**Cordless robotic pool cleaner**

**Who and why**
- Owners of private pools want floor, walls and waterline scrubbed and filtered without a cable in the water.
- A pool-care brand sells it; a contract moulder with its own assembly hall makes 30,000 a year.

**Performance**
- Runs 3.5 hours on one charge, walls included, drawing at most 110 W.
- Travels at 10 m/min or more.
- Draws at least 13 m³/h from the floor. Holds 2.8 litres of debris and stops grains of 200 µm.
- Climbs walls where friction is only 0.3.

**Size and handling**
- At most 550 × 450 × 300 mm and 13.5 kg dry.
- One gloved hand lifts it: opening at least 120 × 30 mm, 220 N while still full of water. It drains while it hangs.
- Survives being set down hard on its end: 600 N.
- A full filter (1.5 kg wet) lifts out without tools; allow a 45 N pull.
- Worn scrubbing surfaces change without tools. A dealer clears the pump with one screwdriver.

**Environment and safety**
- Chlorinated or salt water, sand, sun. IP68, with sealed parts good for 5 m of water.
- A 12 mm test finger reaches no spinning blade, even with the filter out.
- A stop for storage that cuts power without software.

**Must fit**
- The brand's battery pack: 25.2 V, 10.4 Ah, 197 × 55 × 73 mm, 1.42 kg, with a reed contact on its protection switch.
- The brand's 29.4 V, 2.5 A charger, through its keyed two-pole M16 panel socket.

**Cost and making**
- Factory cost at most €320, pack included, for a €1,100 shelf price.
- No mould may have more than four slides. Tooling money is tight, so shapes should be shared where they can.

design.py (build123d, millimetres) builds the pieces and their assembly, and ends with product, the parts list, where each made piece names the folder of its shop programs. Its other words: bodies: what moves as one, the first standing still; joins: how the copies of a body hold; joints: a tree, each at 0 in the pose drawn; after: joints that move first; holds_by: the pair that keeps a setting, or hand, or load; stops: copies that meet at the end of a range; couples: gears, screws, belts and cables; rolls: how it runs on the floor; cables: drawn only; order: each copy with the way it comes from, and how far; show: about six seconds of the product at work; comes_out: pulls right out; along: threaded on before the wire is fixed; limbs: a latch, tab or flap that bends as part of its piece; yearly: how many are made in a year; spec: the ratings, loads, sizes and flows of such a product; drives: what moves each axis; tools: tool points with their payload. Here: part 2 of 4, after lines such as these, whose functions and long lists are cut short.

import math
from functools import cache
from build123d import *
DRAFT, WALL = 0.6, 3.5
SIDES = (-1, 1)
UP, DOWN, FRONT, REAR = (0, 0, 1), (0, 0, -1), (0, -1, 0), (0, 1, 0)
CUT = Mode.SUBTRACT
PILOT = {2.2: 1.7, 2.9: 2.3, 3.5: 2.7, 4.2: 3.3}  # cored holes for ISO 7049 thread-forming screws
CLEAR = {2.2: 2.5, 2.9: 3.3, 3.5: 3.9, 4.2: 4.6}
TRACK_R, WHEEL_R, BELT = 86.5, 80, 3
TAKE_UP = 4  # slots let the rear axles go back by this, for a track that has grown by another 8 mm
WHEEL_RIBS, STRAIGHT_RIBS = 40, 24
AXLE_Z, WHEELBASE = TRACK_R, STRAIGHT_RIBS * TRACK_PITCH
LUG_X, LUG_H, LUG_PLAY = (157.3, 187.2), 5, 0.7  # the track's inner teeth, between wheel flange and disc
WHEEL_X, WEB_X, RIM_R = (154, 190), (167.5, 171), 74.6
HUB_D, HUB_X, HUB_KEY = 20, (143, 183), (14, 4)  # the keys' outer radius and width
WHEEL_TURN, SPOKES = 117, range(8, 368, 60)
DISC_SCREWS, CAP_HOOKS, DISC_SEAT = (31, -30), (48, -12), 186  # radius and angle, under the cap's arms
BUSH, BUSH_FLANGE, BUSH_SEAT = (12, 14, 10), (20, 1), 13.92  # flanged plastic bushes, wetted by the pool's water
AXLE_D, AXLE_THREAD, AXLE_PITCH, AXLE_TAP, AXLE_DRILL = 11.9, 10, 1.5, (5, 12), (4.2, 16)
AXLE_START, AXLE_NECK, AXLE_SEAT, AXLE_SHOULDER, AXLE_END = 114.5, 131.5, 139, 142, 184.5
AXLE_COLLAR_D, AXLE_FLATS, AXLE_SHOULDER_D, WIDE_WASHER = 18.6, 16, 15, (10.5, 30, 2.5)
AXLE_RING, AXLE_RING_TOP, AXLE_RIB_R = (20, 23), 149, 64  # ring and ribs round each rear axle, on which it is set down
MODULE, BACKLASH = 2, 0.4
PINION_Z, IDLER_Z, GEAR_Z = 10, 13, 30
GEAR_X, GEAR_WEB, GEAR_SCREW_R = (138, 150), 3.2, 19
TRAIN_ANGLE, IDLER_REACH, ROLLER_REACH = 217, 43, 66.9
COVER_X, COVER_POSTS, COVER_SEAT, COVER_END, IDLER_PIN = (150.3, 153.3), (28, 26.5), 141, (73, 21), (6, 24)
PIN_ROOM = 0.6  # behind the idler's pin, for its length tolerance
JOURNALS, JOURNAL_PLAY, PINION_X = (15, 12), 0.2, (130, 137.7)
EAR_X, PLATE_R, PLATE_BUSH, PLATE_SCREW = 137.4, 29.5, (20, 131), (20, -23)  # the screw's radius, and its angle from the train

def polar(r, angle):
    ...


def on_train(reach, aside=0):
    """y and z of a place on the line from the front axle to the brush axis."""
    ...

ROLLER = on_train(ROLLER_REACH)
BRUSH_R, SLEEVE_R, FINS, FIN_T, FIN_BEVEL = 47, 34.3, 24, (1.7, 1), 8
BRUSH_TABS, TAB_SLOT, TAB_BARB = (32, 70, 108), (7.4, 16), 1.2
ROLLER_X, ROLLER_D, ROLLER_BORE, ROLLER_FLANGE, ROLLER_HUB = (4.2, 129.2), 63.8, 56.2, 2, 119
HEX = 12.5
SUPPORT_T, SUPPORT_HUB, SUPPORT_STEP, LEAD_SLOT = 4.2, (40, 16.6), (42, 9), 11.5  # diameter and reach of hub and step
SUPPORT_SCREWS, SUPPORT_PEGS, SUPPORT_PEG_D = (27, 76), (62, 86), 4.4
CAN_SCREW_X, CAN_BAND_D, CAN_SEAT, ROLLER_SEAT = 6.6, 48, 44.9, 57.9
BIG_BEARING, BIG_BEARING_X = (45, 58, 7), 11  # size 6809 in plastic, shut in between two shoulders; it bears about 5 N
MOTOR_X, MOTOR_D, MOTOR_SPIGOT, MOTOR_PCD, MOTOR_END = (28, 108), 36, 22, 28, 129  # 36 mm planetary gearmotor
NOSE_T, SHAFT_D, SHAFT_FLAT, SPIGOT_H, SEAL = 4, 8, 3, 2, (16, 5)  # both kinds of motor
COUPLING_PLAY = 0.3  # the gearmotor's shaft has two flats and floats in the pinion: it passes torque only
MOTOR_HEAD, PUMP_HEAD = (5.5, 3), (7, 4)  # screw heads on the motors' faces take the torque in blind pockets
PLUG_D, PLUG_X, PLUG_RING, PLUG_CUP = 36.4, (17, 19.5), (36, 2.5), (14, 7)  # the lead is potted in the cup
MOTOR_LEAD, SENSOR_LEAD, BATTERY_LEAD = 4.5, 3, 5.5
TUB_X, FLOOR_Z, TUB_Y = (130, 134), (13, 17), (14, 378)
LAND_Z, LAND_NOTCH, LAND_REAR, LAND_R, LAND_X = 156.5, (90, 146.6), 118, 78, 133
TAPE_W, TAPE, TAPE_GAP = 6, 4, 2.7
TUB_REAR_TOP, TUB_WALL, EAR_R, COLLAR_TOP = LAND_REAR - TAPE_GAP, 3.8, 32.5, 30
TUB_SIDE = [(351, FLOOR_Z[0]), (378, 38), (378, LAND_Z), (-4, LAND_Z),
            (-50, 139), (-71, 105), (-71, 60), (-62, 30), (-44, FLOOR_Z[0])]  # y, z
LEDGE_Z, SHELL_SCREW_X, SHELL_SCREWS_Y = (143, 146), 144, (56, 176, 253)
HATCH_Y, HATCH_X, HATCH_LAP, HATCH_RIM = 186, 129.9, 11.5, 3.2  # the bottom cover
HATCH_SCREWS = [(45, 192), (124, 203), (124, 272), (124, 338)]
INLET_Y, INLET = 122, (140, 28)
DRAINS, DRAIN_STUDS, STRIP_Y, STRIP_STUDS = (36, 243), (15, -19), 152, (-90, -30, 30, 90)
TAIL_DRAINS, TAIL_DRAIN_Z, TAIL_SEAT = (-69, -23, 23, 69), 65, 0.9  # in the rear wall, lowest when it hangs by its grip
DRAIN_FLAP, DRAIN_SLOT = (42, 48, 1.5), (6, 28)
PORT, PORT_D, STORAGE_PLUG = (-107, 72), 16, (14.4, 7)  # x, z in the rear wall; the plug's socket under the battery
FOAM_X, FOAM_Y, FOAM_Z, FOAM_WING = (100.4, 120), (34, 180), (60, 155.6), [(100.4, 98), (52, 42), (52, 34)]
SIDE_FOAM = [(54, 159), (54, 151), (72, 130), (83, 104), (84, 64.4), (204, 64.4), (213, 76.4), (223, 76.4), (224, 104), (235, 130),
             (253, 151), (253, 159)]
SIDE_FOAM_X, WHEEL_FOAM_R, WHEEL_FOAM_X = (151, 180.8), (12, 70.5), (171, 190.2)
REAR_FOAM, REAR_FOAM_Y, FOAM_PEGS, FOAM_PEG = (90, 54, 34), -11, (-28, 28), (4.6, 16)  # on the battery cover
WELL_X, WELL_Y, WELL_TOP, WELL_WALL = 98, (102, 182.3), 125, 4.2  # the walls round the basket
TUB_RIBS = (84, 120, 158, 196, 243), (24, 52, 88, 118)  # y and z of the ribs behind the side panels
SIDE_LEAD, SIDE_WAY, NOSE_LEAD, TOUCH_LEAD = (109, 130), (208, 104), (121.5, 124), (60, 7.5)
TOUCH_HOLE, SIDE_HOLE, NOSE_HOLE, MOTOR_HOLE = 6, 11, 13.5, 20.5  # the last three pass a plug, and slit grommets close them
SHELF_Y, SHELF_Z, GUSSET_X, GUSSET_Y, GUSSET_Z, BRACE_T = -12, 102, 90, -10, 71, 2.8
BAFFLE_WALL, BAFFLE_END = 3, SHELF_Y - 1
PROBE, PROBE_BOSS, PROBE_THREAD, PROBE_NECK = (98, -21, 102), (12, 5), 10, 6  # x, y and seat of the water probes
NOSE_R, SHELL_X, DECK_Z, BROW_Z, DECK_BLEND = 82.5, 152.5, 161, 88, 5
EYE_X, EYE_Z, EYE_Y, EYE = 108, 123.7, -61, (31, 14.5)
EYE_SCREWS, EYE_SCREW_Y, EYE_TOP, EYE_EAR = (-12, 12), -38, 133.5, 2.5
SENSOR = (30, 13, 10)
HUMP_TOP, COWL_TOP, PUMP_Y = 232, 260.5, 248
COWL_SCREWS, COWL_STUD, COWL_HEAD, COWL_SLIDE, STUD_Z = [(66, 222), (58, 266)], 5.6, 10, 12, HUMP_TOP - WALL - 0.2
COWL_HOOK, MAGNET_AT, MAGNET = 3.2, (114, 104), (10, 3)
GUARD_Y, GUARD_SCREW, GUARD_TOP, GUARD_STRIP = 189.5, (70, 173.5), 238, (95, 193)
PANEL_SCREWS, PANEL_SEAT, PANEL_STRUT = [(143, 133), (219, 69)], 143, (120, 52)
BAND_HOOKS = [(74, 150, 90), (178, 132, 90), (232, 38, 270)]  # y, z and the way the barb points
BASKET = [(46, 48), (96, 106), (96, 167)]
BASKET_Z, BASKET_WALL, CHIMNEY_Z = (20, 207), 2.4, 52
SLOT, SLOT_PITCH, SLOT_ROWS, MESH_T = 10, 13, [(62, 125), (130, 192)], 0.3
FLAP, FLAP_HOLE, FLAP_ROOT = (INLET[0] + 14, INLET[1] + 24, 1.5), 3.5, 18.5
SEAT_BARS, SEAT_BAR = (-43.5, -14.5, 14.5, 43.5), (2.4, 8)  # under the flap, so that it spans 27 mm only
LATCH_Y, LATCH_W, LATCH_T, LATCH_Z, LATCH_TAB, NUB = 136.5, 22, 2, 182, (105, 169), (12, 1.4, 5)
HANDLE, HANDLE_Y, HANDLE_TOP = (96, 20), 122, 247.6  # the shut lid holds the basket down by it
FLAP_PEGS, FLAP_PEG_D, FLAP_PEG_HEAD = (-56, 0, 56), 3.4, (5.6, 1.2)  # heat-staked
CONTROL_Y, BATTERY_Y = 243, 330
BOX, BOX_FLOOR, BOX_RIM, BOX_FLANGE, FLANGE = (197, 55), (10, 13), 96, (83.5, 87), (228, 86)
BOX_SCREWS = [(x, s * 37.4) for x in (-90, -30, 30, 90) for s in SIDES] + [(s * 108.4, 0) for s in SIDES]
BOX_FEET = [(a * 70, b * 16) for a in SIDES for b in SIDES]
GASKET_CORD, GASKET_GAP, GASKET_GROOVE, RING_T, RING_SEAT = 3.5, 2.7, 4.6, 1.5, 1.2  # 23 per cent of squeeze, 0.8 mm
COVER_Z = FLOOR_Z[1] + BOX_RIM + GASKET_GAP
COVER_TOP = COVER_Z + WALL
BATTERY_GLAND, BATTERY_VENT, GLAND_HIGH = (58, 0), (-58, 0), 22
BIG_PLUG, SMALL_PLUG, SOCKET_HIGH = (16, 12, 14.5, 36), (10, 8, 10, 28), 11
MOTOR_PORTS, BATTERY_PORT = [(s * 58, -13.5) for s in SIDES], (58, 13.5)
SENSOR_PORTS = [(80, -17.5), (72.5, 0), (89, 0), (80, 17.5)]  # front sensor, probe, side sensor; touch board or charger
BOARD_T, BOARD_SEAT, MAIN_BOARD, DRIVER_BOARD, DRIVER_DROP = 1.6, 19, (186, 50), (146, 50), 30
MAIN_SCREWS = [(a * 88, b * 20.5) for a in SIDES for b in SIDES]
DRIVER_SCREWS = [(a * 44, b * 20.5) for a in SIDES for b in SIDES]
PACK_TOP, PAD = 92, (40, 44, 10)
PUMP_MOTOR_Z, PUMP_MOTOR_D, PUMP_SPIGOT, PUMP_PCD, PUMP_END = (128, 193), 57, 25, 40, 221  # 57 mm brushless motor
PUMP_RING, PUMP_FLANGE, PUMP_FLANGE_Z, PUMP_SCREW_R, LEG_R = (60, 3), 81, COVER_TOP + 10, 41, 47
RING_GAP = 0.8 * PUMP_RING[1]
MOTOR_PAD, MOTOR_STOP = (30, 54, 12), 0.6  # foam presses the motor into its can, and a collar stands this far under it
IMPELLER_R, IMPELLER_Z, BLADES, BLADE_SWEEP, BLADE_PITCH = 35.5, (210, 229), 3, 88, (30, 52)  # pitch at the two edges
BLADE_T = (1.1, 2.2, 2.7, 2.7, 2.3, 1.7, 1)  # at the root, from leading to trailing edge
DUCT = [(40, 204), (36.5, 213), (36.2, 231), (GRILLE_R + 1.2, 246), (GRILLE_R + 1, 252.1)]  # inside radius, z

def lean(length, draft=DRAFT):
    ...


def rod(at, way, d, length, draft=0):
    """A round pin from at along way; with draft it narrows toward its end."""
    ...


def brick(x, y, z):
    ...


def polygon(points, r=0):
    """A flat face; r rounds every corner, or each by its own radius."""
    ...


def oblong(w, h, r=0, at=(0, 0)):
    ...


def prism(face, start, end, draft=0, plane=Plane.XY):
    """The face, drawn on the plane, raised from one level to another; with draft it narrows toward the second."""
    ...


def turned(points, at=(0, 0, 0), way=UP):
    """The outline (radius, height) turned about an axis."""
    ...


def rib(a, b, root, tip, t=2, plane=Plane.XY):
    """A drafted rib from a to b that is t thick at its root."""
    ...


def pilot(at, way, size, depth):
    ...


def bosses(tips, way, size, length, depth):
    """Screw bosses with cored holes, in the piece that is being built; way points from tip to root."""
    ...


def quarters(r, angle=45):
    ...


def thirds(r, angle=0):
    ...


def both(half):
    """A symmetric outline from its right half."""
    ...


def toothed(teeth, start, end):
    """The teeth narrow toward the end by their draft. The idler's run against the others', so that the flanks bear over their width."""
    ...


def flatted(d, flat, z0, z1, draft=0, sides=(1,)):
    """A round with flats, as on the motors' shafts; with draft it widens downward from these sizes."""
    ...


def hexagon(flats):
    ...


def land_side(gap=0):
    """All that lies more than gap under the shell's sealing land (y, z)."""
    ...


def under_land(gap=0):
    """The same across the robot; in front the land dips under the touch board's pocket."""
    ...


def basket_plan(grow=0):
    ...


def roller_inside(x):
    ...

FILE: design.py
def tub_room(wider=0):
    """The inside of chassis and bottom cover, which opens upward."""
    (y0, z0), (y1, z1) = TUB_SIDE[:2]
    plan = oblong(2 * (TUB_X[0] + 0.2 + wider + lean(150)),
                  TUB_Y[1] - TUB_Y[0] - 2 * TUB_WALL + 2 * lean(150), 3, (0, sum(TUB_Y) / 2))
    ramp = prism(polygon([(y0 - 4.4, z0), (y1 + 10, z0), (y1 + 10, z1 + 13.3)]), -150, 150, plane=Plane.YZ)
    return prism(plan, FLOOR_Z[1] + 150, FLOOR_Z[1], DRAFT).cut(ramp)


def tub_block():
    """What lies between the side walls, solid."""
    side = polygon([(TUB_Y[0], FLOOR_Z[0]), *TUB_SIDE[:2], (TUB_Y[1], TUB_REAR_TOP), (TUB_Y[1] - 20, TUB_REAR_TOP),
                    (TUB_Y[0] + 20, DECK_Z), (TUB_Y[0], DECK_Z)])
    return prism(side, -TUB_X[0], TUB_X[0], plane=Plane.YZ)


def hatch(gap=0):
    """The bottom cover's share of floor and rear wall."""
    return prism(oblong(2 * (HATCH_X - gap), 300, 3, (0, HATCH_Y + gap + 150)), FLOOR_Z[0] - 1, LAND_REAR, DRAFT)


def hatch_rim():
    """The rim along floor, slope and rear wall that the bottom cover lies on."""
    layer = tub_room(5).cut(tub_room(9).moved(Pos(0, -HATCH_RIM, HATCH_RIM)))
    opening = oblong(2 * (HATCH_X - HATCH_LAP + lean(110)), 300, 4, (0, HATCH_Y + HATCH_LAP - lean(110) + 150))
    ends = brick((-TUB_X[0] - 2, TUB_X[0] + 2), (WELL_Y[1] - 0.3, 400), (0, TUB_REAR_TOP))
    return (layer & ends).cut(prism(opening, FLOOR_Z[1] + 110, FLOOR_Z[1] - 1, DRAFT))


def roller_bay():
    """The room between the ears, which opens forward."""
    return prism(oblong(2 * TUB_X[0] + 0.4 + 2 * lean(134), 300, at=(0, 90)), 120, -TUB_Y[0], DRAFT, Plane.XZ)


def inlet_throat():
    return prism(oblong(*INLET, 4, (0, INLET_Y)), FLOOR_Z[0] - 1, COLLAR_TOP + 1, 1)


def cover_posts():
    return [on_train(COVER_POSTS[0], s * COVER_POSTS[1]) for s in SIDES]


def plate_screw():
    y, z = polar(PLATE_SCREW[0], TRAIN_ANGLE + PLATE_SCREW[1])
    return ROLLER[0] + y, ROLLER[1] + z


def rear_axle_seat():
    """Pad, ring and twelve tapering ribs, which spread the axle's moment over the wall."""
    wall, centre, (bore, ring) = TUB_X[1] - 0.5, (WHEELBASE, AXLE_Z, 0), AXLE_RING
    pad, taper = AXLE_SEAT - WIDE_WASHER[2], lean(AXLE_RING_TOP - wall)
    side = polygon([(bore + 1, wall), (AXLE_RIB_R + 1, wall), (AXLE_RIB_R + 1, wall + 3), (ring, AXLE_RING_TOP - 0.3), (bore + 1, AXLE_RING_TOP - 0.3)])
    web = rib((bore, 0), (AXLE_RIB_R, 0), wall, AXLE_RING_TOP, 3) & prism(side, -2, 2, plane=Plane.XZ)
    return [turned([(0, wall), (ring + taper, wall), (ring, AXLE_RING_TOP), (bore + taper, AXLE_RING_TOP), (bore, pad), (0, pad)], centre),
            *(web.moved(Location(centre, angle)) for angle in range(0, 360, 30))]


@cache
def side_wall():
    """The right-hand wall with its bosses, with the robot's y and z as its x and y."""
    inner, outer = TUB_X
    with BuildSketch() as outline:
        add(polygon(TUB_SIDE))
        add(land_side(TAPE_GAP), mode=Mode.INTERSECT)
        fillet(outline.vertices().sort_by_distance((TUB_Y[1] - 2, TUB_REAR_TOP))[0], 0.8)
        with Locations(ROLLER):
            Circle(EAR_R + 0.2)
        add(oblong(600, 20, at=(150, FLOOR_Z[0] - 10)), mode=CUT)
    with BuildPart() as wall:
        add(prism(outline.face(), inner, outer, 1))
        add(turned([(EAR_R - 2.6, outer - 1), (EAR_R - 0.4, outer - 1), (EAR_R - 0.5, EAR_X), (EAR_R - 2.5, EAR_X)], (*ROLLER, 0)))
        add([rod((*on_train(IDLER_REACH), outer), UP, 13.2, EAR_X - outer, DRAFT), rod((*plate_screw(), outer), UP, 6.6, 2)])
        add(rod((0, AXLE_Z, outer), UP, AXLE_COLLAR_D, AXLE_SEAT - outer, DRAFT))
        for angle in range(0, 360, 60):
            (ay, az), (by, bz) = polar(7, angle), polar(28, angle)
            add(rib((ay, AXLE_Z + az), (by, AXLE_Z + bz), outer - 0.5, EAR_X, 2.8))
        add(rear_axle_seat())
        ys, zs = TUB_RIBS
        add([rib((y, zs[0] - 4), (y, zs[-1] + 4), outer - 0.5, PANEL_SEAT, 2.4) for y in ys]
            + [rib((ys[0], z), (ys[-1], z), outer - 0.5, AXLE_SEAT, 2.4) for z in zs])
        add([rod((*at, outer), UP, 8, COVER_SEAT - outer, DRAFT) for at in cover_posts()])
        add([rod((*at, outer), UP, 8, PANEL_SEAT - outer, DRAFT) for at in PANEL_SCREWS])
        add([prism(oblong(16, LEDGE_Z[1] - LEDGE_Z[0] + 0.2, at=(y, sum(LEDGE_Z) / 2)), outer - 0.5, SHELL_SCREW_X + 6.5, DRAFT)
             for y in SHELL_SCREWS_Y])
        add([prism(polygon([(outer - 0.5, LEDGE_Z[0] + 1), (SHELL_SCREW_X + 5, LEDGE_Z[0] + 1), (outer - 0.5, LEDGE_Z[0] - 16)]),
                   y + s * 6.6 - 1, y + s * 6.6 + 1,
                   plane=Plane((0, 0, 0), (0, 0, 1), (-1, 0, 0))).mirror(Plane.YZ)
             & prism(oblong(2, 60, at=(y + s * 6.6, LEDGE_Z[0])), outer - 0.5, 160, DRAFT)
             for y in SHELL_SCREWS_Y for s in SIDES])
        add([rod((*ROLLER, inner - 1), UP, PLATE_BUSH[0] + 0.3, 6),
             rod((*ROLLER, outer), DOWN, PLATE_BUSH[0] + 1.1, 0.4, 45),
             rod((*on_train(IDLER_REACH), COVER_X[0] + 6 - IDLER_PIN[1]), UP, IDLER_PIN[0] + 0.05, 12)], mode=CUT)
        hole = AXLE_THREAD + 0.2
        add([rod((0, AXLE_Z, inner - 1), UP, hole, 12), rod((*SIDE_WAY, inner - 1), UP, SIDE_HOLE, 8),
             prism(oblong(hole + 0.1 + TAKE_UP, hole + 0.1, 3, (WHEELBASE + TAKE_UP / 2, AXLE_Z)), AXLE_SEAT - 2, inner, DRAFT)],
            mode=CUT)
        add([pilot((*at, COVER_SEAT), DOWN, 3.5, 12) for at in cover_posts()]
            + [pilot((*at, PANEL_SEAT), DOWN, 3.5, 14) for at in PANEL_SCREWS], mode=CUT)
        add(pilot((*plate_screw(), outer + 2), DOWN, 2.9, 7), mode=CUT)
    return wall.part


def ledge_holes():
    """Slots for the shell's screws, open toward the side."""
    slot = lambda s, y: polygon([(s * (SHELL_SCREW_X + dx), y + t * (CLEAR[4.2] / 2 + wider))
                                 for dx, t, wider in ((-2.6, -1, 0), (8, -1, 0.15), (8, 1, 0.15), (-2.6, 1, 0))], [2, 0, 0, 2])
    return [prism(slot(s, y), LEDGE_Z[0] - 0.3, LEDGE_Z[1] + 1) for s in SIDES for y in SHELL_SCREWS_Y]


def front_braces():
    """Shelf and gussets, which narrow forward."""
    root, wall = TUB_Y[0] + 0.5, sum(TUB_X) / 2
    shelf, strip = (rib((-wall, z), (wall, z), -root, -y, BRACE_T, Plane.XZ) for y, z in ((SHELF_Y, SHELF_Z), (GUSSET_Y, GUSSET_Z)))
    plan = polygon([(GUSSET_X, root), (TUB_X[0] - 2, GUSSET_Y), (wall, GUSSET_Y), (wall, root)])
    gusset = strip & prism(plan, GUSSET_Z - BRACE_T, GUSSET_Z + BRACE_T)
    return [shelf, gusset, gusset.mirror(Plane.YZ)]


def make_chassis():
    under, floor = FLOOR_Z
    wall = side_wall().transform_shape(Plane.YZ.reverse_transform)
    (foam_in, foam_out), (foam_front, foam_rear) = FOAM_X, FOAM_Y
    with BuildPart() as tub:
        add(tub_block() & under_land(TAPE_GAP + 0.05).fuse(brick((-140, 140), (300, 400), (0, LAND_REAR))))
        add([wall, wall.mirror(Plane.YZ)])
        add([tub_room(), roller_bay()], mode=CUT)
        add(front_braces())
        # the opening for the bottom cover, with its rim and screw bosses
        add(hatch_rim())
        add(hatch().cut(tub_room(5).moved(Pos(0, -0.2, 0))), mode=CUT)
        add([rod((*at, floor + 1), UP, 8.2, 12, DRAFT) for at in both(HATCH_SCREWS)])
        add([pilot((*at, floor), UP, 3.5, 10.5) for at in both(HATCH_SCREWS)], mode=CUT)
        # suction inlet with its collar, ribs that carry the basket, and its well
        add(prism(oblong(INLET[0] + 4.6, INLET[1] + 4.6, 6, (0, INLET_Y)), under + 1, COLLAR_TOP, DRAFT))
        add(inlet_throat(), mode=CUT)
        add([rib(a, b, floor - 0.5, BASKET_Z[0])
             for a, b in (((-82, 108), (-82, 160)), ((82, 108), (82, 160)), ((-34, 62), (34, 62)))])
        corners = both([(WELL_X, WELL_Y[0]), (WELL_X, WELL_Y[1] + WELL_WALL / 2)])
        add([rib(a, b, floor - 0.5, WELL_TOP, WELL_WALL)
             for a, b in (corners[:2], corners[2:], ((-WELL_X, WELL_Y[1]), (WELL_X, WELL_Y[1])))])
        # ribs under and round the floats
        for s in SIDES:
            under_float = [((110, 50), (110, foam_rear - 10)), ((FOAM_WING[1][0] + 6, foam_front + 5), (98, foam_front + 5))]
            round_float = [((foam_out, foam_front + 10), (foam_out, foam_rear - 10)), FOAM_WING[1:],
                           *(((foam_in + 3, y), (foam_out - 2, y)) for y in FOAM_Y)]
            add([rib((s * ax, ay), (s * bx, by), floor - 0.5, top, 2.8)
                 for ribs, top in ((under_float, FOAM_Z[0]), (round_float, FOAM_Z[0] + 10)) for (ax, ay), (bx, by) in ribs])
        add([rod((x, STRIP_Y, under - 1), UP, 4, 6) for x in STRIP_STUDS] + ledge_holes(), mode=CUT)
        # front wall: the roller support's screws and pegs, and grommets for the leads
        add([rod((0, TUB_Y[0] - 1, z), REAR, d, 6)
             for d, levels in ((CLEAR[4.2], SUPPORT_SCREWS), (SUPPORT_PEG_D + 0.1, SUPPORT_PEGS)) for z in levels], mode=CUT)
        add([rod((x, TUB_Y[0] - 1, z), REAR, d, 6, DRAFT)
             for x, z, d in ((0, ROLLER[1], MOTOR_HOLE), *((*at, NOSE_HOLE) for at in both([NOSE_LEAD])))], mode=CUT)
    return tub.part


def drain_places():
    """Two flaps under the floor and four behind the rear wall, each with z pointing inward. The pump's suction shuts them."""
    return [*(Pos(s * DRAINS[0], DRAINS[1], FLOOR_Z[0]) for s in SIDES),
            *(Location(Plane((x, TUB_Y[1] + TAIL_SEAT, TAIL_DRAIN_Z), (-1, 0, 0), FRONT)) for x in TAIL_DRAINS)]


def drain_holes(place):
    """Three slots, and holes for the flap's studs."""
    slots = [prism(oblong(*DRAIN_SLOT, 2, (k * 11, 3)), -1, 5.5, DRAFT) for k in (-1, 0, 1)]
    return [hole.moved(place) for hole in (*slots, *(rod((s * DRAIN_STUDS[0], DRAIN_STUDS[1], -1), UP, 4, 6.5) for s in SIDES))]


def make_bottom_cover():
    """Carries battery, control box, pump and charging socket, and comes out downward with them."""
    under, floor = FLOOR_Z
    feet = [(x, y + at) for x, y in BOX_FEET for at in (CONTROL_Y, BATTERY_Y)]
    with BuildPart() as cover:
        add(tub_block() & hatch(0.25))
        add(tub_room(5), mode=CUT)
        # sockets for the boxes' feet, and under the battery one for the magnetic storage plug
        add([rod((*at, floor - 0.5), UP, 11.6, 2.5) for at in feet] + [rod((0, BATTERY_Y, floor - 0.5), UP, 19, STORAGE_PLUG[1] - 1, DRAFT)])
        add([rod((*at, floor), UP, 8.2, 3) for at in feet], mode=CUT)
        add([rod((*at, under - 1), UP, CLEAR[3.5], 6) for at in feet + both(HATCH_SCREWS)], mode=CUT)
        add(rod((0, BATTERY_Y, under), UP, *STORAGE_PLUG, DRAFT), mode=CUT)
        # the seat of the rear flaps, the drains, and the hole for the charging socket
        seat = oblong(2 * TAIL_DRAINS[-1] + DRAIN_FLAP[0] + 2, DRAIN_FLAP[1] + 2, 4, (0, TAIL_DRAIN_Z))
        add(prism(seat, -TUB_Y[1], -TUB_Y[1] - TAIL_SEAT, plane=Plane.XZ))
        add([hole for place in drain_places() for hole in drain_holes(place)], mode=CUT)
        add(rod((PORT[0], TUB_Y[1] + 1, PORT[1]), FRONT, PORT_D + 0.3, 6), mode=CUT)
    return cover.part


def baffle_side(drop=0):
    """The baffle's top, seen from the side, and all below it."""
    (y, z), r = ROLLER, BRUSH_R + 4.6 - drop
    arc = [(y + dy, z + dz) for dy, dz in (polar(r, a) for a in (115, 105, 95))]
    corners = [arc[-1], (BAFFLE_END, arc[-1][1] + lean(BAFFLE_END - arc[-1][0], 5)), (BAFFLE_END, 60), (arc[0][0] - 1, 60), arc[0]]
    return Face(Wire([Edge.make_three_point_arc(*arc), *(Edge.make_line(a, b) for a, b in zip(corners, corners[1:]))]))


def baffle_towers():
    return [(s * EYE_X + dx, EYE_SCREW_Y) for s in SIDES for dx in EYE_SCREWS]


def probe_seats(drop=0):
    x, y, z = PROBE
    return [(s * x, y, z - drop) for s in SIDES]


def make_baffle():
    top, (boss, high) = EYE_TOP - EYE_EAR, PROBE_BOSS
    below = prism(baffle_side(BAFFLE_WALL), -140, 140, plane=Plane.YZ)
    with BuildPart() as baffle:
        add(prism(baffle_side(), -ROLLER_X[1], ROLLER_X[1], plane=Plane.YZ))
        add([rod((*at, top), DOWN, 11.6, 36, -DRAFT) for at in baffle_towers()])
        add(below.fuse(brick((-140, 140), (-90, -70), (50, 90.4))), mode=CUT)
        add([rod((*at, top - 2.4), DOWN, 7.4, 40, -DRAFT) for at in baffle_towers()]
            + [rod((*at, top + 1), DOWN, CLEAR[3.5], 5) for at in baffle_towers()], mode=CUT)
        add([rod(at, way, boss, high / 2, -DRAFT) for drop, way in ((0, DOWN), (high, UP)) for at in probe_seats(drop)])
        add([rod(at, DOWN, 6.2, high, -DRAFT) for at in probe_seats()], mode=CUT)
    return baffle.part


def make_sensor_case():
    """The black window of a front sensor; its origin lies behind the middle of the shell's opening."""
    top, low, deep = EYE_TOP - EYE_Z, -SENSOR[1] / 2 - 3, SENSOR[2] + 4.4
    with BuildPart() as case:
        add(prism(oblong(SENSOR[0] + 5.4, deep, 1.5, (0, deep / 2)), top - EYE_EAR, low, DRAFT))
        add(prism(oblong(SENSOR[0] + 5.4, EYE_SCREW_Y - EYE_Y + 6, 1.5, (0, (EYE_SCREW_Y - EYE_Y + 6) / 2)), top - EYE_EAR, top))
        add(prism(oblong(SENSOR[0] + 0.5, SENSOR[2] + 0.5, at=(0, deep / 2)), low - 1, SENSOR[1] / 2, DRAFT), mode=CUT)
        add(prism(oblong(4.4, 6, at=(0, deep - 1)), low - 1, 2.2, DRAFT), mode=CUT)
        add([rod((dx, EYE_SCREW_Y - EYE_Y - 0.2, top + 1), DOWN, CLEAR[3.5], 5) for dx in EYE_SCREWS], mode=CUT)
    return case.part


def guard_slots():
    count = 15
    return [oblong(7.5, z1 - z0, 2.5, (11 * (k - (count - 1) / 2), (z0 + z1) / 2))
            for k in range(count) for z0, z1 in ((169, 193), (197, GUARD_TOP - 5))]


def cowl_hook(s):
    """A finger whose tooth drops into the front keyhole, ahead of the cowl's boss, in the inflow cover's x, y and z."""
    x, y = COWL_SCREWS[0]
    near, far, top = GUARD_Y - (y - COWL_SLIDE - COWL_HEAD / 2 - 0.2), GUARD_Y - (y - 4), GUARD_TOP - 5.8
    side = polygon([(top + 0.2, -1), (top, near), (HUMP_TOP - WALL, near), (HUMP_TOP - WALL + 0.2, near - 9), (HUMP_TOP + 0.3, near - 9),
                    (HUMP_TOP + 0.5, far), (GUARD_TOP - 1.2, far), (GUARD_TOP - 0.8, -1)])
    return prism(side, s * x - 3, s * x + 3, plane=Plane.YZ) & prism(oblong(COWL_HOOK, 40, at=(s * x, HUMP_TOP)), -1, far, DRAFT)


def make_inflow_cover():
    """The slotted guard between basket and impeller, with the robot's x and z as its x and y."""
    with BuildPart() as guard:
        add(prism(polygon(both([(116.5, DECK_Z), (91, GUARD_TOP)]), [0, 6, 6, 0]), -2.5, 0))
        add(prism(oblong(2 * GUARD_SCREW[0] + 20, 3, at=(0, DECK_Z + 1.5)), 0, GUARD_Y - GUARD_SCREW[1] + 4.5, DRAFT))
        add([prism(slot, -3, 1) for slot in guard_slots()], mode=CUT)
        add([cowl_hook(s) for s in SIDES])
        add([rod((s * GUARD_SCREW[0], DECK_Z - 1, GUARD_Y - GUARD_SCREW[1]), REAR, CLEAR[3.5], 5) for s in SIDES], mode=CUT)
    return guard.part


def foam_block(plan, t):
    """It is parted in the middle, at z = 0."""
    return prism(plan, 0, t / 2, 1.5).fuse(prism(plan, 0, -t / 2, 1.5))


def make_float():
    (inner, outer), (front, rear) = FOAM_X, FOAM_Y
    with BuildPart() as block:
        add(foam_block(polygon([(outer, front), (outer, rear), (inner, rear), *FOAM_WING], 3), FOAM_Z[1] - FOAM_Z[0]))
    return block.part


def make_side_float():
    """Pushed onto a side panel's upper screw tower; it lies on the strut and the lower tower."""
    t = SIDE_FOAM_X[1] - SIDE_FOAM_X[0]
    with BuildPart() as block:
        add(foam_block(polygon(SIDE_FOAM, 3), t))
        add([rod((*at, 0), (0, 0, s), d, t, -DRAFT) for at, d in ((PANEL_SCREWS[0], 12), (SIDE_LEAD, 12)) for s in SIDES], mode=CUT)
        add([rod((y, z, s * t / 2), (0, 0, -s), 9, 2, DRAFT) for y, z, _ in BAND_HOOKS[:2] for s in SIDES], mode=CUT)
    return block.part


def make_wheel_float():
    """Lies between a front wheel's web and its disc, with grooves for the ribs and holes for bosses and hooks."""
    (bore, rim), (web, disc) = WHEEL_FOAM_R, WHEEL_FOAM_X
    taper = lean(disc - web, 1.5)
    with BuildPart() as block:
        add(turned([(bore + taper, web), (rim - taper, web), (rim, disc), (bore, disc)]))
        add([prism(oblong(2 * rim + 4, 3.6), web, web + 12.6, 1.5).rotate(Axis.Z, angle) for angle in SPOKES[:3]], mode=CUT)
        add([rod((*at, web), UP, 13, disc - web, 1.5) for at in thirds(*DISC_SCREWS)]
            + [rod((*at, web), UP, 15.4, disc - web, 1.5) for at in thirds(*CAP_HOOKS)], mode=CUT)
    return block.part


def make_rear_float():
    """Pushed onto the battery cover's two pegs."""
    *plan, t = REAR_FOAM
    with BuildPart() as block:
        add(foam_block(oblong(*plan, 6), t))
        add([rod((x, 0, 0), (0, 0, s), FOAM_PEG[0] - 1.2, t, -DRAFT) for x in FOAM_PEGS for s in SIDES], mode=CUT)
    return block.part


def make_storage_plug():
    """Its magnet works the pack's reed switch through both floors. It is pulled out by its tab before the robot is used."""
    d, deep = STORAGE_PLUG
    with BuildPart() as plug:
        add(turned([(0, -1.5), (d / 2 + 3, -1.5), (d / 2 + 3, 0), (d / 2 + 0.2, 0), (d / 2 + 0.1, deep - 1.5), (d / 2 - 0.6, deep - 0.3),
                    (0, deep - 0.3)]))
        add(prism(oblong(16, 2.6, 1), -1, -5.5, 2))
        add([rod((0, 0, deep), DOWN, MAGNET[0] + 0.05, MAGNET[1] + 0.4), rod((0, 0, deep), DOWN, MAGNET[0] - 2, deep - 0.5, 1)], mode=CUT)
    return plug.part


def rubber_stud(at):
    t = FLOOR_Z[1] - FLOOR_Z[0]
    return turned([(0, -0.5), (1.95, -0.5), (1.95, t), (2.7, t), (2.7, t + 0.4), (1.4, t + 2.4), (0, t + 2.4)], (*at, 0))


def make_drain_flap():
    with BuildPart() as flap:
        add(prism(oblong(*DRAIN_FLAP[:2], 4), -DRAIN_FLAP[2], 0))
        add([rubber_stud((s * DRAIN_STUDS[0], DRAIN_STUDS[1])) for s in SIDES])
    return flap.part


def make_deflector_strip():
    length = 2 * STRIP_STUDS[-1] + 20
    with BuildPart() as strip:
        add(prism(oblong(length, 14, 2), -2, 0))
        add(prism(oblong(length - 4, 2.2, at=(0, -5)), -1, -11, 2))
        add([rubber_stud((x, 0)) for x in STRIP_STUDS])
    return strip.part


def make_port_cap():
    with BuildPart() as cap:
        add(turned([(0, 5), (7.6, 5), (7.6, 0.8), (8.1, 0.2), (10, 0.2), (10, 6), (9, 7), (0, 7)]))
        add(prism(oblong(11, 9, 2, (14, 0)), 0.2, 2))
    return cap.part


# Wheels and gears
def make_wheel():
    inner, outer = WHEEL_X
    hub0, hub1 = HUB_X
    web0, web1 = WEB_X
    tips, (key_r, key_w) = WHEEL_R, HUB_KEY
    seat, deep = BUSH_SEAT / 2, BUSH[2] - BUSH_FLANGE[1]
    tooth = prism(oblong(tips - RIM_R + 1.5, 3.2, at=((tips + RIM_R - 1.5) / 2, 0)), inner + 3, LUG_X[1] + 0.3, DRAFT)
    key = prism(oblong(4.4, key_w + 0.3, at=(key_r - 2, 0)), web0 + 0.5, GEAR_X[1] - GEAR_WEB, DRAFT)
    with BuildPart() as wheel:
        add(turned([(RIM_R - 3.4, inner), (tips, inner), (tips, inner + 3), (RIM_R, inner + 3),
                    (RIM_R - lean(33), outer), (RIM_R - 3.4, outer), (RIM_R - 3.6, web1),
                    (HUB_D / 2 + 0.2, web1), (HUB_D / 2, hub1), (seat + 0.4, hub1), (seat, hub1 - 0.4), (seat, hub1 - deep),
                    (seat - 0.3, hub1 - deep), (seat - 0.5, web1), (seat - 0.2, hub0 + deep), (seat, hub0 + deep),
                    (seat, hub0 + 0.4), (seat + 0.4, hub0), (HUB_D / 2 - 0.3, hub0),
                    (HUB_D / 2, hub0 + 0.3), (HUB_D / 2 + 0.3, web0), (RIM_R - 3.6, web0)]))
        add([tooth.rotate(Axis.Z, k * 360 / WHEEL_RIBS) for k in range(WHEEL_RIBS)])
        add([key.rotate(Axis.Z, 60 + 120 * k) for k in range(3)])
        add([rib(polar(HUB_D / 2 - 1, angle), polar(RIM_R - 2, angle), web0 + 0.5, web0 - 8, 2.4) for angle in range(30, 390, 60)])
        add([rib(polar(HUB_D / 2 - 1, angle), polar(RIM_R - 2, angle), web1 - 0.5, web1 + 12, 2.4) for angle in SPOKES])
        bosses([(*at, DISC_SEAT) for at in thirds(*DISC_SCREWS)], DOWN, 3.5, DISC_SEAT - web1 + 0.5, 14)
        add([rib(a, b, web0 + 0.5, GEAR_X[1], 3) for a, b in zip(thirds(HUB_D / 2 - 1), thirds(GEAR_SCREW_R - 2))])
        bosses([(*at, GEAR_X[1]) for at in thirds(GEAR_SCREW_R)], UP, 2.9, web0 - GEAR_X[1] + 0.5, 17)
    return wheel.part


def make_wheel_gear():
    near, far = GEAR_X
    with BuildPart() as gear:
        add(toothed(GEAR_Z, near, far))
        add(rod((0, 0, near), UP, 47.4, far - near - GEAR_WEB, 1), mode=CUT)
        add([rod((0, 0, near), UP, HUB_D + 0.4, 13), *(rod((*at, near), UP, CLEAR[2.9], 13) for at in thirds(GEAR_SCREW_R))],
            mode=CUT)
        keyway = prism(oblong(6, HUB_KEY[1] + 0.15, 0.5, (HUB_KEY[0] - 2.7, 0)), near, far)
        add([keyway.rotate(Axis.Z, 60 + 120 * k) for k in range(3)], mode=CUT)
    return gear.part


def make_idler():
    near, far = GEAR_X
    hub = PINION_X[1]
    with BuildPart() as gear:
        add(toothed(IDLER_Z, far, near))
        add(turned([(5.5, near), (7.6, near), (7.5, far - 4), (5.6, far - 4)]), mode=CUT)
        add(rod((0, 0, near + 0.5), DOWN, 10.9, near + 0.5 - hub, DRAFT))
        add(turned([(0, hub), (3.5, hub), (3.16, hub + 0.4), (3.09, far - 6), (3.15, far - 0.4), (3.5, far), (0, far)]), mode=CUT)
    return gear.part

def make_pinion():
    """Pinion and adapter in one: a bore with two flats for the motor's shaft, a hexagon for the roller, and two journals."""
    (shoulder, near), far, end = PINION_X, GEAR_X[1], COVER_X[1]
    inner, outer = ((d - JOURNAL_PLAY) / 2 for d in JOURNALS)
    with BuildPart() as pinion:
        add(toothed(PINION_Z, near, far))
        add(turned([(0, shoulder), (inner - 0.5, shoulder), (inner, shoulder + 0.5), (inner, near), (outer, near),
                    (outer, end - 0.4), (outer - 0.4, end), (0, end)]))
        add([prism(hexagon(HEX - 0.1), shoulder, ROLLER_HUB + 0.6, DRAFT), prism(hexagon(HEX - 0.35), ROLLER_HUB + 0.6, ROLLER_HUB, 35)])
        add([flatted(SHAFT_D + COUPLING_PLAY, SHAFT_FLAT + COUPLING_PLAY / 2, ROLLER_HUB - 1, MOTOR_END + 1, sides=SIDES),
             rod((0, 0, end), DOWN, 7.6, end - MOTOR_END - 4, DRAFT), rod((0, 0, ROLLER_HUB), UP, SHAFT_D + 1.4, 1.4, 45)], mode=CUT)
    return pinion.part


def make_gear_cover():
    """Carries the outer ends of pinion and idler's pin, and is located on its two posts; its skirts keep fingers and grit from
    the teeth. The origin lies on the front axle, x points to the brush axis."""
    (along, aside), (end, wide), (near, far) = COVER_POSTS, COVER_END, COVER_X
    posts = [(along, s * aside) for s in SIDES]
    half = [(along - 7, aside + 6.5), (IDLER_REACH - 4, aside + 6.5), (end, wide + 1.5), (ROLLER_REACH + 11.5, 6)]
    with BuildPart() as cover:
        add(prism(polygon([*half, *((x, -y) for x, y in half[::-1])], [3, 5, 1, 8, 8, 1, 5, 3]), near, far))
        add(rod((0, 0, near - 1), UP, MODULE * (GEAR_Z + 2) + 1, 5), mode=CUT)
        add([rod((*at, near), DOWN, 11.8, near - COVER_SEAT + 1.5, DRAFT) for at in posts]
            + [rod((IDLER_REACH, 0, far - 1), UP, 11.4, 6.5, DRAFT)])
        add([rib((along + 4.6, s * (aside + 1.5)), (end - 1, s * wide), near + 0.5, COVER_SEAT + 0.2) for s in SIDES])
        add([rod((*at, far + 1), DOWN, 7.6, far + 1 - COVER_SEAT - 2.4, DRAFT) for at in posts]
            + [rod((*at, COVER_SEAT - 1), UP, CLEAR[3.5], 5) for at in posts]
            + [rod((*at, COVER_SEAT), DOWN, 8, 2, -5) for at in posts], mode=CUT)
        for x, d, deep in ((IDLER_REACH, IDLER_PIN[0] + 0.05, 6 + PIN_ROOM), (ROLLER_REACH, JOURNALS[1], far - near)):
            add([rod((x, 0, near), UP, d, deep), rod((x, 0, near), UP, d + 0.6, 0.3, 45)], mode=CUT)
    return cover.part


def make_bearing_plate():
    """Closes the ear, and its bush carries the pinion; x points to its screw."""
    (d, end), wall, bore, screw = PLATE_BUSH, TUB_X[1], JOURNALS[0] / 2, PLATE_SCREW[0]
    with BuildPart() as plate:
        add(turned([(bore, end), (d / 2 - 0.4, end), (d / 2, end + 0.4), (d / 2, wall), (PLATE_R, wall), (PLATE_R - 0.1, EAR_X),
                    (bore + 0.4, EAR_X), (bore, EAR_X - 0.4)]))
        add(prism(oblong(30, 60, at=(-29.6, 0)), wall, EAR_X, -1), mode=CUT)
        add([rod((screw, 0, wall), UP, 6.9, 2), rod((screw, 0, wall), UP, CLEAR[2.9], 5)], mode=CUT)
    return plate.part


def make_axle():
    seat, thread, shoulder = AXLE_D / 2, AXLE_THREAD / 2, AXLE_SHOULDER_D / 2
    blank = thread - 0.325 * AXLE_PITCH
    with BuildPart() as axle:
        add(turned([(0, AXLE_START), (thread, AXLE_START), (thread, AXLE_NECK), (blank, AXLE_NECK),
                    (blank, AXLE_NECK + AXLE_PITCH), (thread, AXLE_NECK + 2), (thread, AXLE_SEAT),
                    (shoulder, AXLE_SEAT), (shoulder, AXLE_SHOULDER), (seat, AXLE_SHOULDER),
                    (seat, AXLE_END - 0.5), (seat - 0.5, AXLE_END), (0, AXLE_END)]))
        add(prism(hexagon(AXLE_FLATS), AXLE_SEAT, AXLE_SEAT + 2))
        drill, deep = AXLE_DRILL
        add(turned([(0, AXLE_END), (AXLE_TAP[0] / 2, AXLE_END), (AXLE_TAP[0] / 2, AXLE_END - AXLE_TAP[1]),
                    (drill / 2, AXLE_END - AXLE_TAP[1]), (drill / 2, AXLE_END - deep),
                    (0, AXLE_END - deep - lean(drill / 2, 20))]), mode=CUT)
    return axle.part


def make_roller_support():
    """The origin lies on the brush axis; x points to the rear, y up."""
    (hub, reach), (step, step_reach) = SUPPORT_HUB, SUPPORT_STEP
    wall, screws = TUB_Y[0] - ROLLER[0], [z - ROLLER[1] for z in SUPPORT_SCREWS]
    peg = SUPPORT_PEG_D / 2
    with BuildPart() as support:
        with BuildSketch():
            Circle(EAR_R - 0.5)
            add(polygon([(0, -26), (wall, -26), (wall, 45), (0, 45), (-20, 24)], [0, 0, 0, 10, 0]))
        extrude(amount=SUPPORT_T / 2, both=True)
        add([rod((0, 0, 0), (0, 0, s), *size, DRAFT) for s in SIDES for size in (SUPPORT_HUB, SUPPORT_STEP)])
        add([prism(oblong(3.2, 71, at=(wall - 1.6, 9.5)), 0, s * 14, DRAFT) for s in SIDES])
        add([rod((wall - 1, y, 0), (-1, 0, 0), 9, 17) for y in screws])
        add([turned([(0, 0), (peg, 0), (peg, 2.4), (peg - 0.6, 3), (0, 3)], (wall, z - ROLLER[1], 0), (1, 0, 0)) for z in SUPPORT_PEGS])
        add([rod((0, 0, s * reach), (0, 0, -s), hub - 4.6, reach, DRAFT) for s in SIDES], mode=CUT)
        add([prism(oblong(wall, LEAD_SLOT, at=(wall / 2 + 1, 0)), s * (reach + 1), 0, DRAFT) for s in SIDES], mode=CUT)
        add([prism(oblong(4.4, 4, at=(0, a * 16.5)), 0, s * (reach - 5), DRAFT) for s in SIDES for a in SIDES])
        add([prism(oblong(9, 5, 1, (0, a * 23)), -3, 3).cut(rod((0, 0, -3), UP, step, 6)) for a in SIDES], mode=CUT)
        add([pilot((wall, y, 0), (-1, 0, 0), 4.2, 15) for y in screws], mode=CUT)
        add([rod((0, a * 22, s * CAN_SCREW_X), (0, -a, 0), PILOT[2.9], 10) for s in SIDES for a in SIDES], mode=CUT)
    return support.part


def can_nose(face, wall_r, spigot):
    """The closed end of a motor can, from outside to inside: the lip seal's seat, the shaft's way, the motor's spigot."""
    top = face + NOSE_T
    return [(wall_r, top - 1), (wall_r - 1, top), (10, top), (9.9, top + SEAL[1]),
            (SEAL[0] / 2 + 0.3, top + SEAL[1]), (SEAL[0] / 2, top + SEAL[1] - 0.4), (SEAL[0] / 2 - 0.05, top), (5, top),
            (5, face + SPIGOT_H + 0.1), (spigot / 2 + 0.1, face + SPIGOT_H + 0.1), (spigot / 2 + 0.1, face)]


def head_pockets(face, pcd, head):
    """Four blind pockets in the nose of the can that is being built: no screw goes through its wall."""
    d, high = head
    add([rod((*at, face + NOSE_T - 0.5), UP, d + 5.4, high + 3.5 - NOSE_T, 3) for at in quarters(pcd / 2)])
    pocket = prism(oblong(d + 1.4, d + 0.4, 2, (pcd / 2 - 0.3, 0)), face - 0.2, face + high + 0.3, DRAFT)
    add([pocket.rotate(Axis.Z, 45 + 90 * k) for k in range(4)], mode=CUT)


def make_drive_can():
    """The bore is wider at the screw holes, so that the plug's O-ring passes them untouched."""
    mouth, face, seat, relief = SUPPORT_T / 2, MOTOR_X[1], CAN_SEAT / 2, SUPPORT_STEP[0] / 2 + 0.1
    with BuildPart() as can:
        add(turned([(relief + 0.5, mouth), (CAN_BAND_D / 2, mouth), (CAN_BAND_D / 2 - 0.1, BIG_BEARING_X), (seat + 0.04, BIG_BEARING_X),
                    (seat - 0.04, BIG_BEARING_X + 7), (22.2, BIG_BEARING_X + 8), *can_nose(face, 21.25, MOTOR_SPIGOT),
                    (18.15, face), (19, PLUG_X[1] + 3.2), (20.12, PLUG_X[1] + 3.2), (20.24, SUPPORT_STEP[1] + 3),
                    (relief, SUPPORT_STEP[1] + 0.5), (relief + 0.08, mouth + 0.4)]))
        head_pockets(face, MOTOR_PCD, MOTOR_HEAD)
        add([rod((0, a * 25, CAN_SCREW_X), (0, -a, 0), CLEAR[2.9], 6) for a in SIDES], mode=CUT)
    return can.part


def make_can_plug():
    """Its cup opens toward the water, whose pressure holds the resin in."""
    (back, flange), cup, floor, lead = PLUG_X, PLUG_CUP[0] / 2, PLUG_X[0] + PLUG_CUP[1], MOTOR_LEAD / 2 + 0.05
    with BuildPart() as plug:
        add(turned([(cup, back), (20, back), (20, flange), (PLUG_D / 2, flange), (PLUG_D / 2 - 0.1, MOTOR_X[0] - 0.5),
                    (PLUG_D / 2 - 0.5, MOTOR_X[0]), (PLUG_D / 2 - 2.4, MOTOR_X[0]), (PLUG_D / 2 - 2.6, flange),
                    (cup + 2.2, flange), (cup + 2.1, floor + 2), (lead, floor + 2), (lead, floor), (cup - lean(PLUG_CUP[1]), floor)]))
    return plug.part


def tab_slots():
    """Three slots for the brush's tabs; they also let the roller fill and drain."""
    return [prism(oblong(TAB_SLOT[0] + 0.4, TAB_SLOT[1] + 0.4, 0.5, (0, x)), -BRUSH_R, -ROLLER_BORE / 2 + 3, DRAFT, Plane.YZ)
            for x in BRUSH_TABS]


def make_roller():
    inner, outer = ROLLER_X
    r, seat, shoulder = ROLLER_D / 2, ROLLER_SEAT / 2, BIG_BEARING_X + BIG_BEARING[2]
    with BuildPart() as roller:
        add(turned([(29.6, inner), (SLEEVE_R + 0.7, inner), (SLEEVE_R + 0.7, inner + ROLLER_FLANGE),
                    (r, inner + ROLLER_FLANGE), (r - lean(outer - inner - 3), outer - 1), (r - 2, outer), (0, outer),
                    (0, ROLLER_HUB), (9.3, ROLLER_HUB), (9.4, outer - 3), (roller_inside(outer - 3), outer - 3),
                    (ROLLER_BORE / 2, shoulder), (seat - 0.035, shoulder), (seat + 0.035, BIG_BEARING_X + 0.5), (29.5, BIG_BEARING_X - 0.5)]))
        add([prism(hexagon(HEX + 0.1), outer + 1, ROLLER_HUB - 1, DRAFT), prism(hexagon(HEX + 1), outer, outer - 0.6, 45)], mode=CUT)
        add(tab_slots(), mode=CUT)
    return roller.part


# Sealed boxes and pump
def box_plan(grow):
    return oblong(BOX[0] + 2 * grow, BOX[1] + 2 * grow, 4 + grow)


def make_sealed_box():
    under, floor = BOX_FLOOR
    mouth = lean(BOX_RIM - floor)
    with BuildPart() as box:
        add([prism(box_plan(mouth + WALL), BOX_FLANGE[0], end, DRAFT) for end in (under, BOX_RIM)])
        add(prism(oblong(*FLANGE, 10), *BOX_FLANGE, 1))
        add(prism(box_plan(mouth), BOX_RIM, floor, DRAFT), mode=CUT)
        add([rod((*at, BOX_FLANGE[0]), UP, CLEAR[3.5], 5) for at in BOX_SCREWS], mode=CUT)
        bosses([(*at, 0) for at in BOX_FEET], UP, 3.5, under + 0.5, 11)
        add([rod((*at, under + 0.5), DOWN, 6.6, 3, DRAFT) for at in MAIN_SCREWS])
        bosses([(*at, BOARD_SEAT) for at in MAIN_SCREWS], DOWN, 2.9, BOARD_SEAT - floor + 0.5, 8.6)
    return box.part


def rim_middle():
    return lean(BOX_RIM - BOX_FLOOR[1]) + WALL / 2


def make_gasket():
    """A round cord, moulded in the shape of the box's rim."""
    path = box_plan(rim_middle()).outer_wire()
    with BuildPart() as gasket:
        with BuildSketch(Plane(path @ 0, z_dir=path % 0)):
            Circle(GASKET_CORD / 2)
        sweep(path=path)
    return gasket.part


def box_cover(holes, inside):
    """A cover with the gasket's channel, its screw bosses and sealed holes (x, y, thread), whose rings lie inside or outside;
    z = 0 is its underside."""
    middle, half = rim_middle(), GASKET_GROOVE / 2
    with BuildPart() as cover:
        add(prism(oblong(*FLANGE, 10), 0, WALL, 1))
        add(prism(box_plan(middle + half + 1.8), 0, -5.5, DRAFT))
        add(prism(box_plan(middle + half + 0.06), -5.5, 0, DRAFT), mode=CUT)
        add(prism(box_plan(middle - half), 0, -4, DRAFT))
        add(prism(box_plan(middle - half - 1.6), -4, 0, DRAFT), mode=CUT)
        drop = BOX_RIM + GASKET_GAP - BOX_FLANGE[1]
        bosses([(*at, -drop) for at in BOX_SCREWS], UP, 3.5, drop + 0.5, 11)
        add([rod((x, y, WALL), DOWN, d + 0.4, WALL, DRAFT) for x, y, d in holes], mode=CUT)
        add([rod((x, y, 0 if inside else WALL - RING_SEAT), UP, d + 4, RING_SEAT) for x, y, d in holes], mode=CUT)
    return cover.part


def make_battery_cover():
    with BuildPart() as cover:
        add(box_cover([(*at, 12) for at in (BATTERY_GLAND, BATTERY_VENT)], inside=False))
        add([rod((x, REAR_FOAM_Y, WALL), UP, *FOAM_PEG, DRAFT) for x in FOAM_PEGS])
    return cover.part


def big_ports():
    return [*MOTOR_PORTS, BATTERY_PORT]


def small_ports():
    """The sensors' six, left side first; then the charger's and the touch board's."""
    return [(s * x, y) for ports in (SENSOR_PORTS[:3], SENSOR_PORTS[3:]) for s in SIDES for x, y in ports]


def port_holes():
    return [(*at, BIG_PLUG[0]) for at in big_ports()] + [(*at, SMALL_PLUG[0]) for at in small_ports()]


def pump_screws():
    return [polar(PUMP_SCREW_R, angle) for angle in (32, 148, 212, 328)]


def leg_places():
    return quarters(LEG_R)


def make_control_cover():
    dy, r = PUMP_Y - CONTROL_Y, PUMP_RING[0] / 2
    with BuildPart() as cover:
        add(box_cover(port_holes(), inside=True))
        # the channel for the pump can's O-ring, and the collar under the motor, through which its wires come
        add([turned([(a, WALL - 0.5), (a + 1.8, WALL - 0.5), (a + 1.7, WALL + 4.5), (a + 0.1, WALL + 4.5)], (0, dy, 0))
             for a in (r - 1.8, r + 3.9)])
        collar = PUMP_MOTOR_Z[0] - MOTOR_STOP - COVER_Z
        add(rod((0, dy, WALL), UP, MOTOR_PAD[0] - 2, collar - WALL, DRAFT))
        add(rod((0, dy, collar), DOWN, MOTOR_PAD[0] - 6.6, collar + 1, DRAFT), mode=CUT)
        bosses([(x, y + dy, PUMP_FLANGE_Z - COVER_Z) for x, y in pump_screws()], DOWN, 3.5, 10.5, 10.5)
        bosses([(*at, -DRIVER_DROP) for at in DRIVER_SCREWS], UP, 2.9, DRIVER_DROP + 0.5, 24)
    return cover.part


def make_pump_can():
    face, r, flange = PUMP_MOTOR_Z[1], PUMP_RING[0] / 2 + 1, PUMP_FLANGE_Z
    rim = COVER_TOP + RING_GAP
    with BuildPart() as can:
        add(prism(oblong(PUMP_FLANGE, PUMP_FLANGE, 7), flange, flange + WALL, 1))
        add(rod((0, 0, flange), UP, 2 * r + 2, WALL), mode=CUT)
        add(turned([(r - 0.6, rim), (r + 2.5, rim), (r + 2.6, flange), (r + 2.3, flange + WALL),
                    *can_nose(face, r + 1.6, PUMP_SPIGOT), (r - 0.6 - lean(face - rim), face)]))
        add([rod((*at, flange + 1), DOWN, 7.8, 9, DRAFT) for at in leg_places()])
        add([pilot((*at, flange + WALL), DOWN, 3.5, 12) for at in leg_places()]
            + [rod((*at, flange - 1), UP, CLEAR[3.5], 5) for at in pump_screws()], mode=CUT)
        head_pockets(face, PUMP_PCD, PUMP_HEAD)
    return can.part


def make_motor_pad():
    with BuildPart() as pad:
        add(washer(*MOTOR_PAD))
    return pad.part


def blade_sweep(inner, outer, levels):
    """A band of the blades' cambered left-hand helix, between two radii; levels gives its lower and upper side at the inner and
    the outer radius, from the blade's thickness there."""
    sections, (first, last) = [], BLADE_PITCH
    for k, t in enumerate(BLADE_T):
        share = k / (len(BLADE_T) - 1)
        z = IMPELLER_Z[0] + 3 + (first + (last - first) * share / 2) * share * BLADE_SWEEP / 360
        (a, b), (c, d) = levels(t), levels(0.3 + 0.6 * t)
        sections.append(Wire.make_polygon([(*polar(r, -BLADE_SWEEP * share), z + dz)
                                           for r, dz in ((inner, a), (outer, c), (outer, d), (inner, b))]))
    return Solid.make_loft(sections)


def under_blades(r):
    return [blade_sweep(5, r, lambda t: (-30, 0)).rotate(Axis.Z, 360 * k / BLADES) for k in range(BLADES)]


def make_impeller():
    low, top = IMPELLER_Z
    blade = blade_sweep(6, IMPELLER_R, lambda t: (-t / 2, t / 2))
    with BuildPart() as impeller:
        add(turned([(0, low), (7.7, low), (7.4, top - 2), (6, top), (0, top)]))
        # under each blade the hub's draft runs the other way
        add([under.cut(rod((0, 0, top), DOWN, 14.8, top - low + 1, 1)) for under in under_blades(9)], mode=CUT)
        add([blade.rotate(Axis.Z, 360 * k / BLADES) for k in range(BLADES)])
        add([flatted(SHAFT_D + 0.04, SHAFT_FLAT + 0.02, low - 1, PUMP_END, DRAFT),
             rod((0, 0, PUMP_END), UP, 4.4, 4), rod((0, 0, top), DOWN, 8, top - PUMP_END - 3, DRAFT),
             rod((0, 0, low), UP, SHAFT_D + 0.8, 0.4, 45)], mode=CUT)
    return impeller.part


def duct_room(grow=0):
    return turned([(0, DUCT[0][1]), *((r + grow, z) for r, z in DUCT), (0, DUCT[-1][1])])


def make_flow_guide():
    foot, low, top = PUMP_FLANGE_Z + WALL, DUCT[0][1], DUCT[-1][1]
    with BuildPart() as guide:
        add(duct_room(2.3))
        add(prism(oblong(PUMP_FLANGE, PUMP_FLANGE, 7), low, low + 3))
        add([rod((*at, low + 1), DOWN, 13, low + 1 - foot, DRAFT) for at in leg_places()])
        add(duct_room(), mode=CUT)
        add([rod((*at, low + 4), DOWN, 8.6, low + 4 - foot - 2.5, DRAFT) for at in leg_places()]
            + [rod((*at, foot - 1), UP, CLEAR[3.5], 5) for at in leg_places()], mode=CUT)
        # vanes that straighten the jet
        add([rib(polar(40, angle), polar(-40, angle), top, IMPELLER_Z[1] + 6, 2.4) & duct_room(1) for angle in (45, 135)])
    return guide.part


# Filter basket
def basket_body(inside=0):
    low, top = BASKET_Z
    return prism(basket_plan(-inside), top, low + inside, DRAFT)


def basket_walls():
    """For each wall with mesh: a plane on its inner face at the rim (x along, y up, z outward) and the number of slots."""
    corners, walls = both(BASKET), []
    for (ax, ay), (bx, by) in zip(corners[-1:] + corners, corners):
        along = Vector(bx - ax, by - ay)
        out = Vector(along.Y, -along.X).normalized()
        normal = Vector(out.X, out.Y, -lean(1))
        for share in (0.27, 0.73) if along.length > 150 else (0.5,):
            middle = Vector(ax, ay, BASKET_Z[1]) + along * share - out * BASKET_WALL
            walls.append((Plane(middle, along, normal).offset(0), 3 if along.length < 70 else 5))
    return walls


def basket_slot(plane, at, high):
    """A drafted slot that runs through its wall along x or y, whichever is nearer to the wall's normal."""
    out = plane.z_dir
    way = Vector(1 / out.X, 0) if abs(out.X) > abs(out.Y) else Vector(0, 1 / out.Y)
    ends = [(plane * oblong(SLOT + more, high + more, 2.5, at)).outer_wire().translate(way * deep)
            for deep, more in ((-0.5, 0), (BASKET_WALL + 0.5, 0.16))]
    return Solid.make_loft(ends, True)


def mesh_size(slots):
    return slots * SLOT_PITCH + 1, SLOT_ROWS[1][1] - SLOT_ROWS[0][0] + 8


def mesh_level():
    return (SLOT_ROWS[0][0] + SLOT_ROWS[1][1]) / 2 - BASKET_Z[1]


def chimney(wall=0):
    return prism(oblong(INLET[0] + 5.6 + 2 * wall, INLET[1] + 5.6 + 2 * wall, 6.5 + wall, (0, INLET_Y)),
                 BASKET_Z[0], CHIMNEY_Z, DRAFT)


def flap_pegs():
    return [(x, INLET_Y + INLET[1] / 2 + 9.4) for x in FLAP_PEGS]


def latch_face():
    return BASKET[1][0] + 0.2


def basket_frame():
    low, top = BASKET_Z
    with BuildPart() as basket:
        add(basket_body())
        add(basket_body(BASKET_WALL), mode=CUT)
        for plane, slots in basket_walls():
            for k in range(slots):
                under_nub = slots == 3 and k == 1
                add([basket_slot(plane, (SLOT_PITCH * (k - (slots - 1) / 2), (z0 + z1) / 2 - top), z1 - z0)
                     for z0, z1 in ((z0, min(z1, LATCH_Z - 6) if under_nub else z1) for z0, z1 in SLOT_ROWS)], mode=CUT)
        wide, proud, high = NUB
        for s in SIDES:
            wall, tip = s * (BASKET[1][0] - 1), s * (latch_face() + proud)
            nub = polygon([(wall, LATCH_Z), (tip, LATCH_Z), (tip, LATCH_Z + 0.8), (wall, LATCH_Z + high + 1)])
            add(prism(nub, -LATCH_Y - wide / 2, -LATCH_Y + wide / 2, plane=Plane.XZ))
        # the inlet's chimney, and hollow posts for the flap
        add([chimney(2.2), *(rod((*at, low), UP, 11.6, CHIMNEY_Z - low, DRAFT) for at in flap_pegs())])
        add([chimney(), *(rod((*at, low), UP, 7, CHIMNEY_Z - low - 2.2, DRAFT) for at in flap_pegs())], mode=CUT)
        add(prism(oblong(INLET[0] + 8, INLET[1] + 8, 7.7, (0, INLET_Y)), low, low + 1.6, 45), mode=CUT)
        reach = INLET[1] / 2 + 3.6
        add([rib((x, INLET_Y - reach), (x, INLET_Y + reach), CHIMNEY_Z, CHIMNEY_Z - SEAT_BAR[1], SEAT_BAR[0]) for x in SEAT_BARS])
    return basket.part


def basket_blank():
    """As moulded: the flap's pegs are straight, and as much longer as their heads need."""
    head, high = FLAP_PEG_HEAD
    with BuildPart() as basket:
        add(basket_frame())
        add([rod((*at, CHIMNEY_Z), UP, FLAP_PEG_D, FLAP[2] + high * (head / FLAP_PEG_D) ** 2, DRAFT) for at in flap_pegs()])
    return basket.part


def make_basket():
    with BuildPart() as basket:
        add(basket_frame())
        add([rod((*at, CHIMNEY_Z), UP, FLAP_PEG_D, FLAP[2], DRAFT) for at in flap_pegs()])
        add([rod((*at, CHIMNEY_Z + FLAP[2]), UP, *FLAP_PEG_HEAD) for at in flap_pegs()])
    return basket.part


def mesh_panel(slots):
    with BuildPart() as mesh:
        add(prism(oblong(*mesh_size(slots), 2), -MESH_T, 0))
    return mesh.part


def make_wide_mesh():
    return mesh_panel(5)


def make_narrow_mesh():
    return mesh_panel(3)


def make_inlet_flap():
    with BuildPart() as flap:
        add(prism(oblong(*FLAP[:2], 6, (0, 4.5)), 0, FLAP[2]))
        add([rod((x, y - INLET_Y, 0), UP, FLAP_HOLE, 2) for x, y in flap_pegs()], mode=CUT)
    return flap.part


def cover_handle(wall=0):
    """With a wall, the hollow under its sill."""
    plan = oblong(HANDLE[0] - 2 * wall, HANDLE[1] - 2 * wall, 3 - wall, (0, HANDLE_Y))
    return prism(plan, BASKET_Z[1], BASKET_Z[1] + 7 - wall if wall else HANDLE_TOP, DRAFT)


def handle_window():
    low, high = BASKET_Z[1] + 7, HANDLE_TOP - 3.6
    return prism(oblong(HANDLE[0] - 7, high - low, 4, (0, (low + high) / 2)), -HANDLE_Y - 11, -HANDLE_Y + 11, DRAFT, Plane.XZ)


def latch_side(s):
    """A latch arm, seen from the front: it hangs outside the basket's wall and ends in a flared finger tab."""
    inner, outer, top, knee, (x, z) = latch_face(), latch_face() + LATCH_T, BASKET_Z[1], LATCH_Z - 4, LATCH_TAB
    side = [(inner - 2, top), (inner - 0.3, top), (inner, knee - 0.8), (x - 1.6, z), (x, z + 1.3), (outer, knee), (outer, top + 2.3),
            (inner - 2, top + 2.3)]
    return polygon([(s * x, z) for x, z in side], [0, 0, 3, 0, 0, 1, 2, 0])


def latch_window(s):
    wide, _, high = NUB
    return prism(oblong(wide + 1, high + 1, at=(LATCH_Y, LATCH_Z - 0.15 + (high + 1) / 2)), s * (latch_face() - 1), s * 110, plane=Plane.YZ)


def make_basket_cover():
    top = BASKET_Z[1]
    with BuildPart() as cover:
        add([prism(basket_plan(), top, top + 2.3), cover_handle()])
        add(prism(basket_plan(-BASKET_WALL - 0.25), top, top - 10, DRAFT))
        add([prism(basket_plan(-BASKET_WALL - 2), top - 10, top, DRAFT), cover_handle(2.3), handle_window()], mode=CUT)
        arms = prism(oblong(240, LATCH_W, at=(0, LATCH_Y)), top + 2.3, LATCH_TAB[1], DRAFT)
        add([(prism(latch_side(s), 0, -200, plane=Plane.XZ) & arms).cut(latch_window(s)) for s in SIDES])
    return cover.part


def make_battery_pad():
    with BuildPart() as pad:
        add(prism(oblong(*PAD[:2], 3), 0, PAD[2]))
    return pad.part
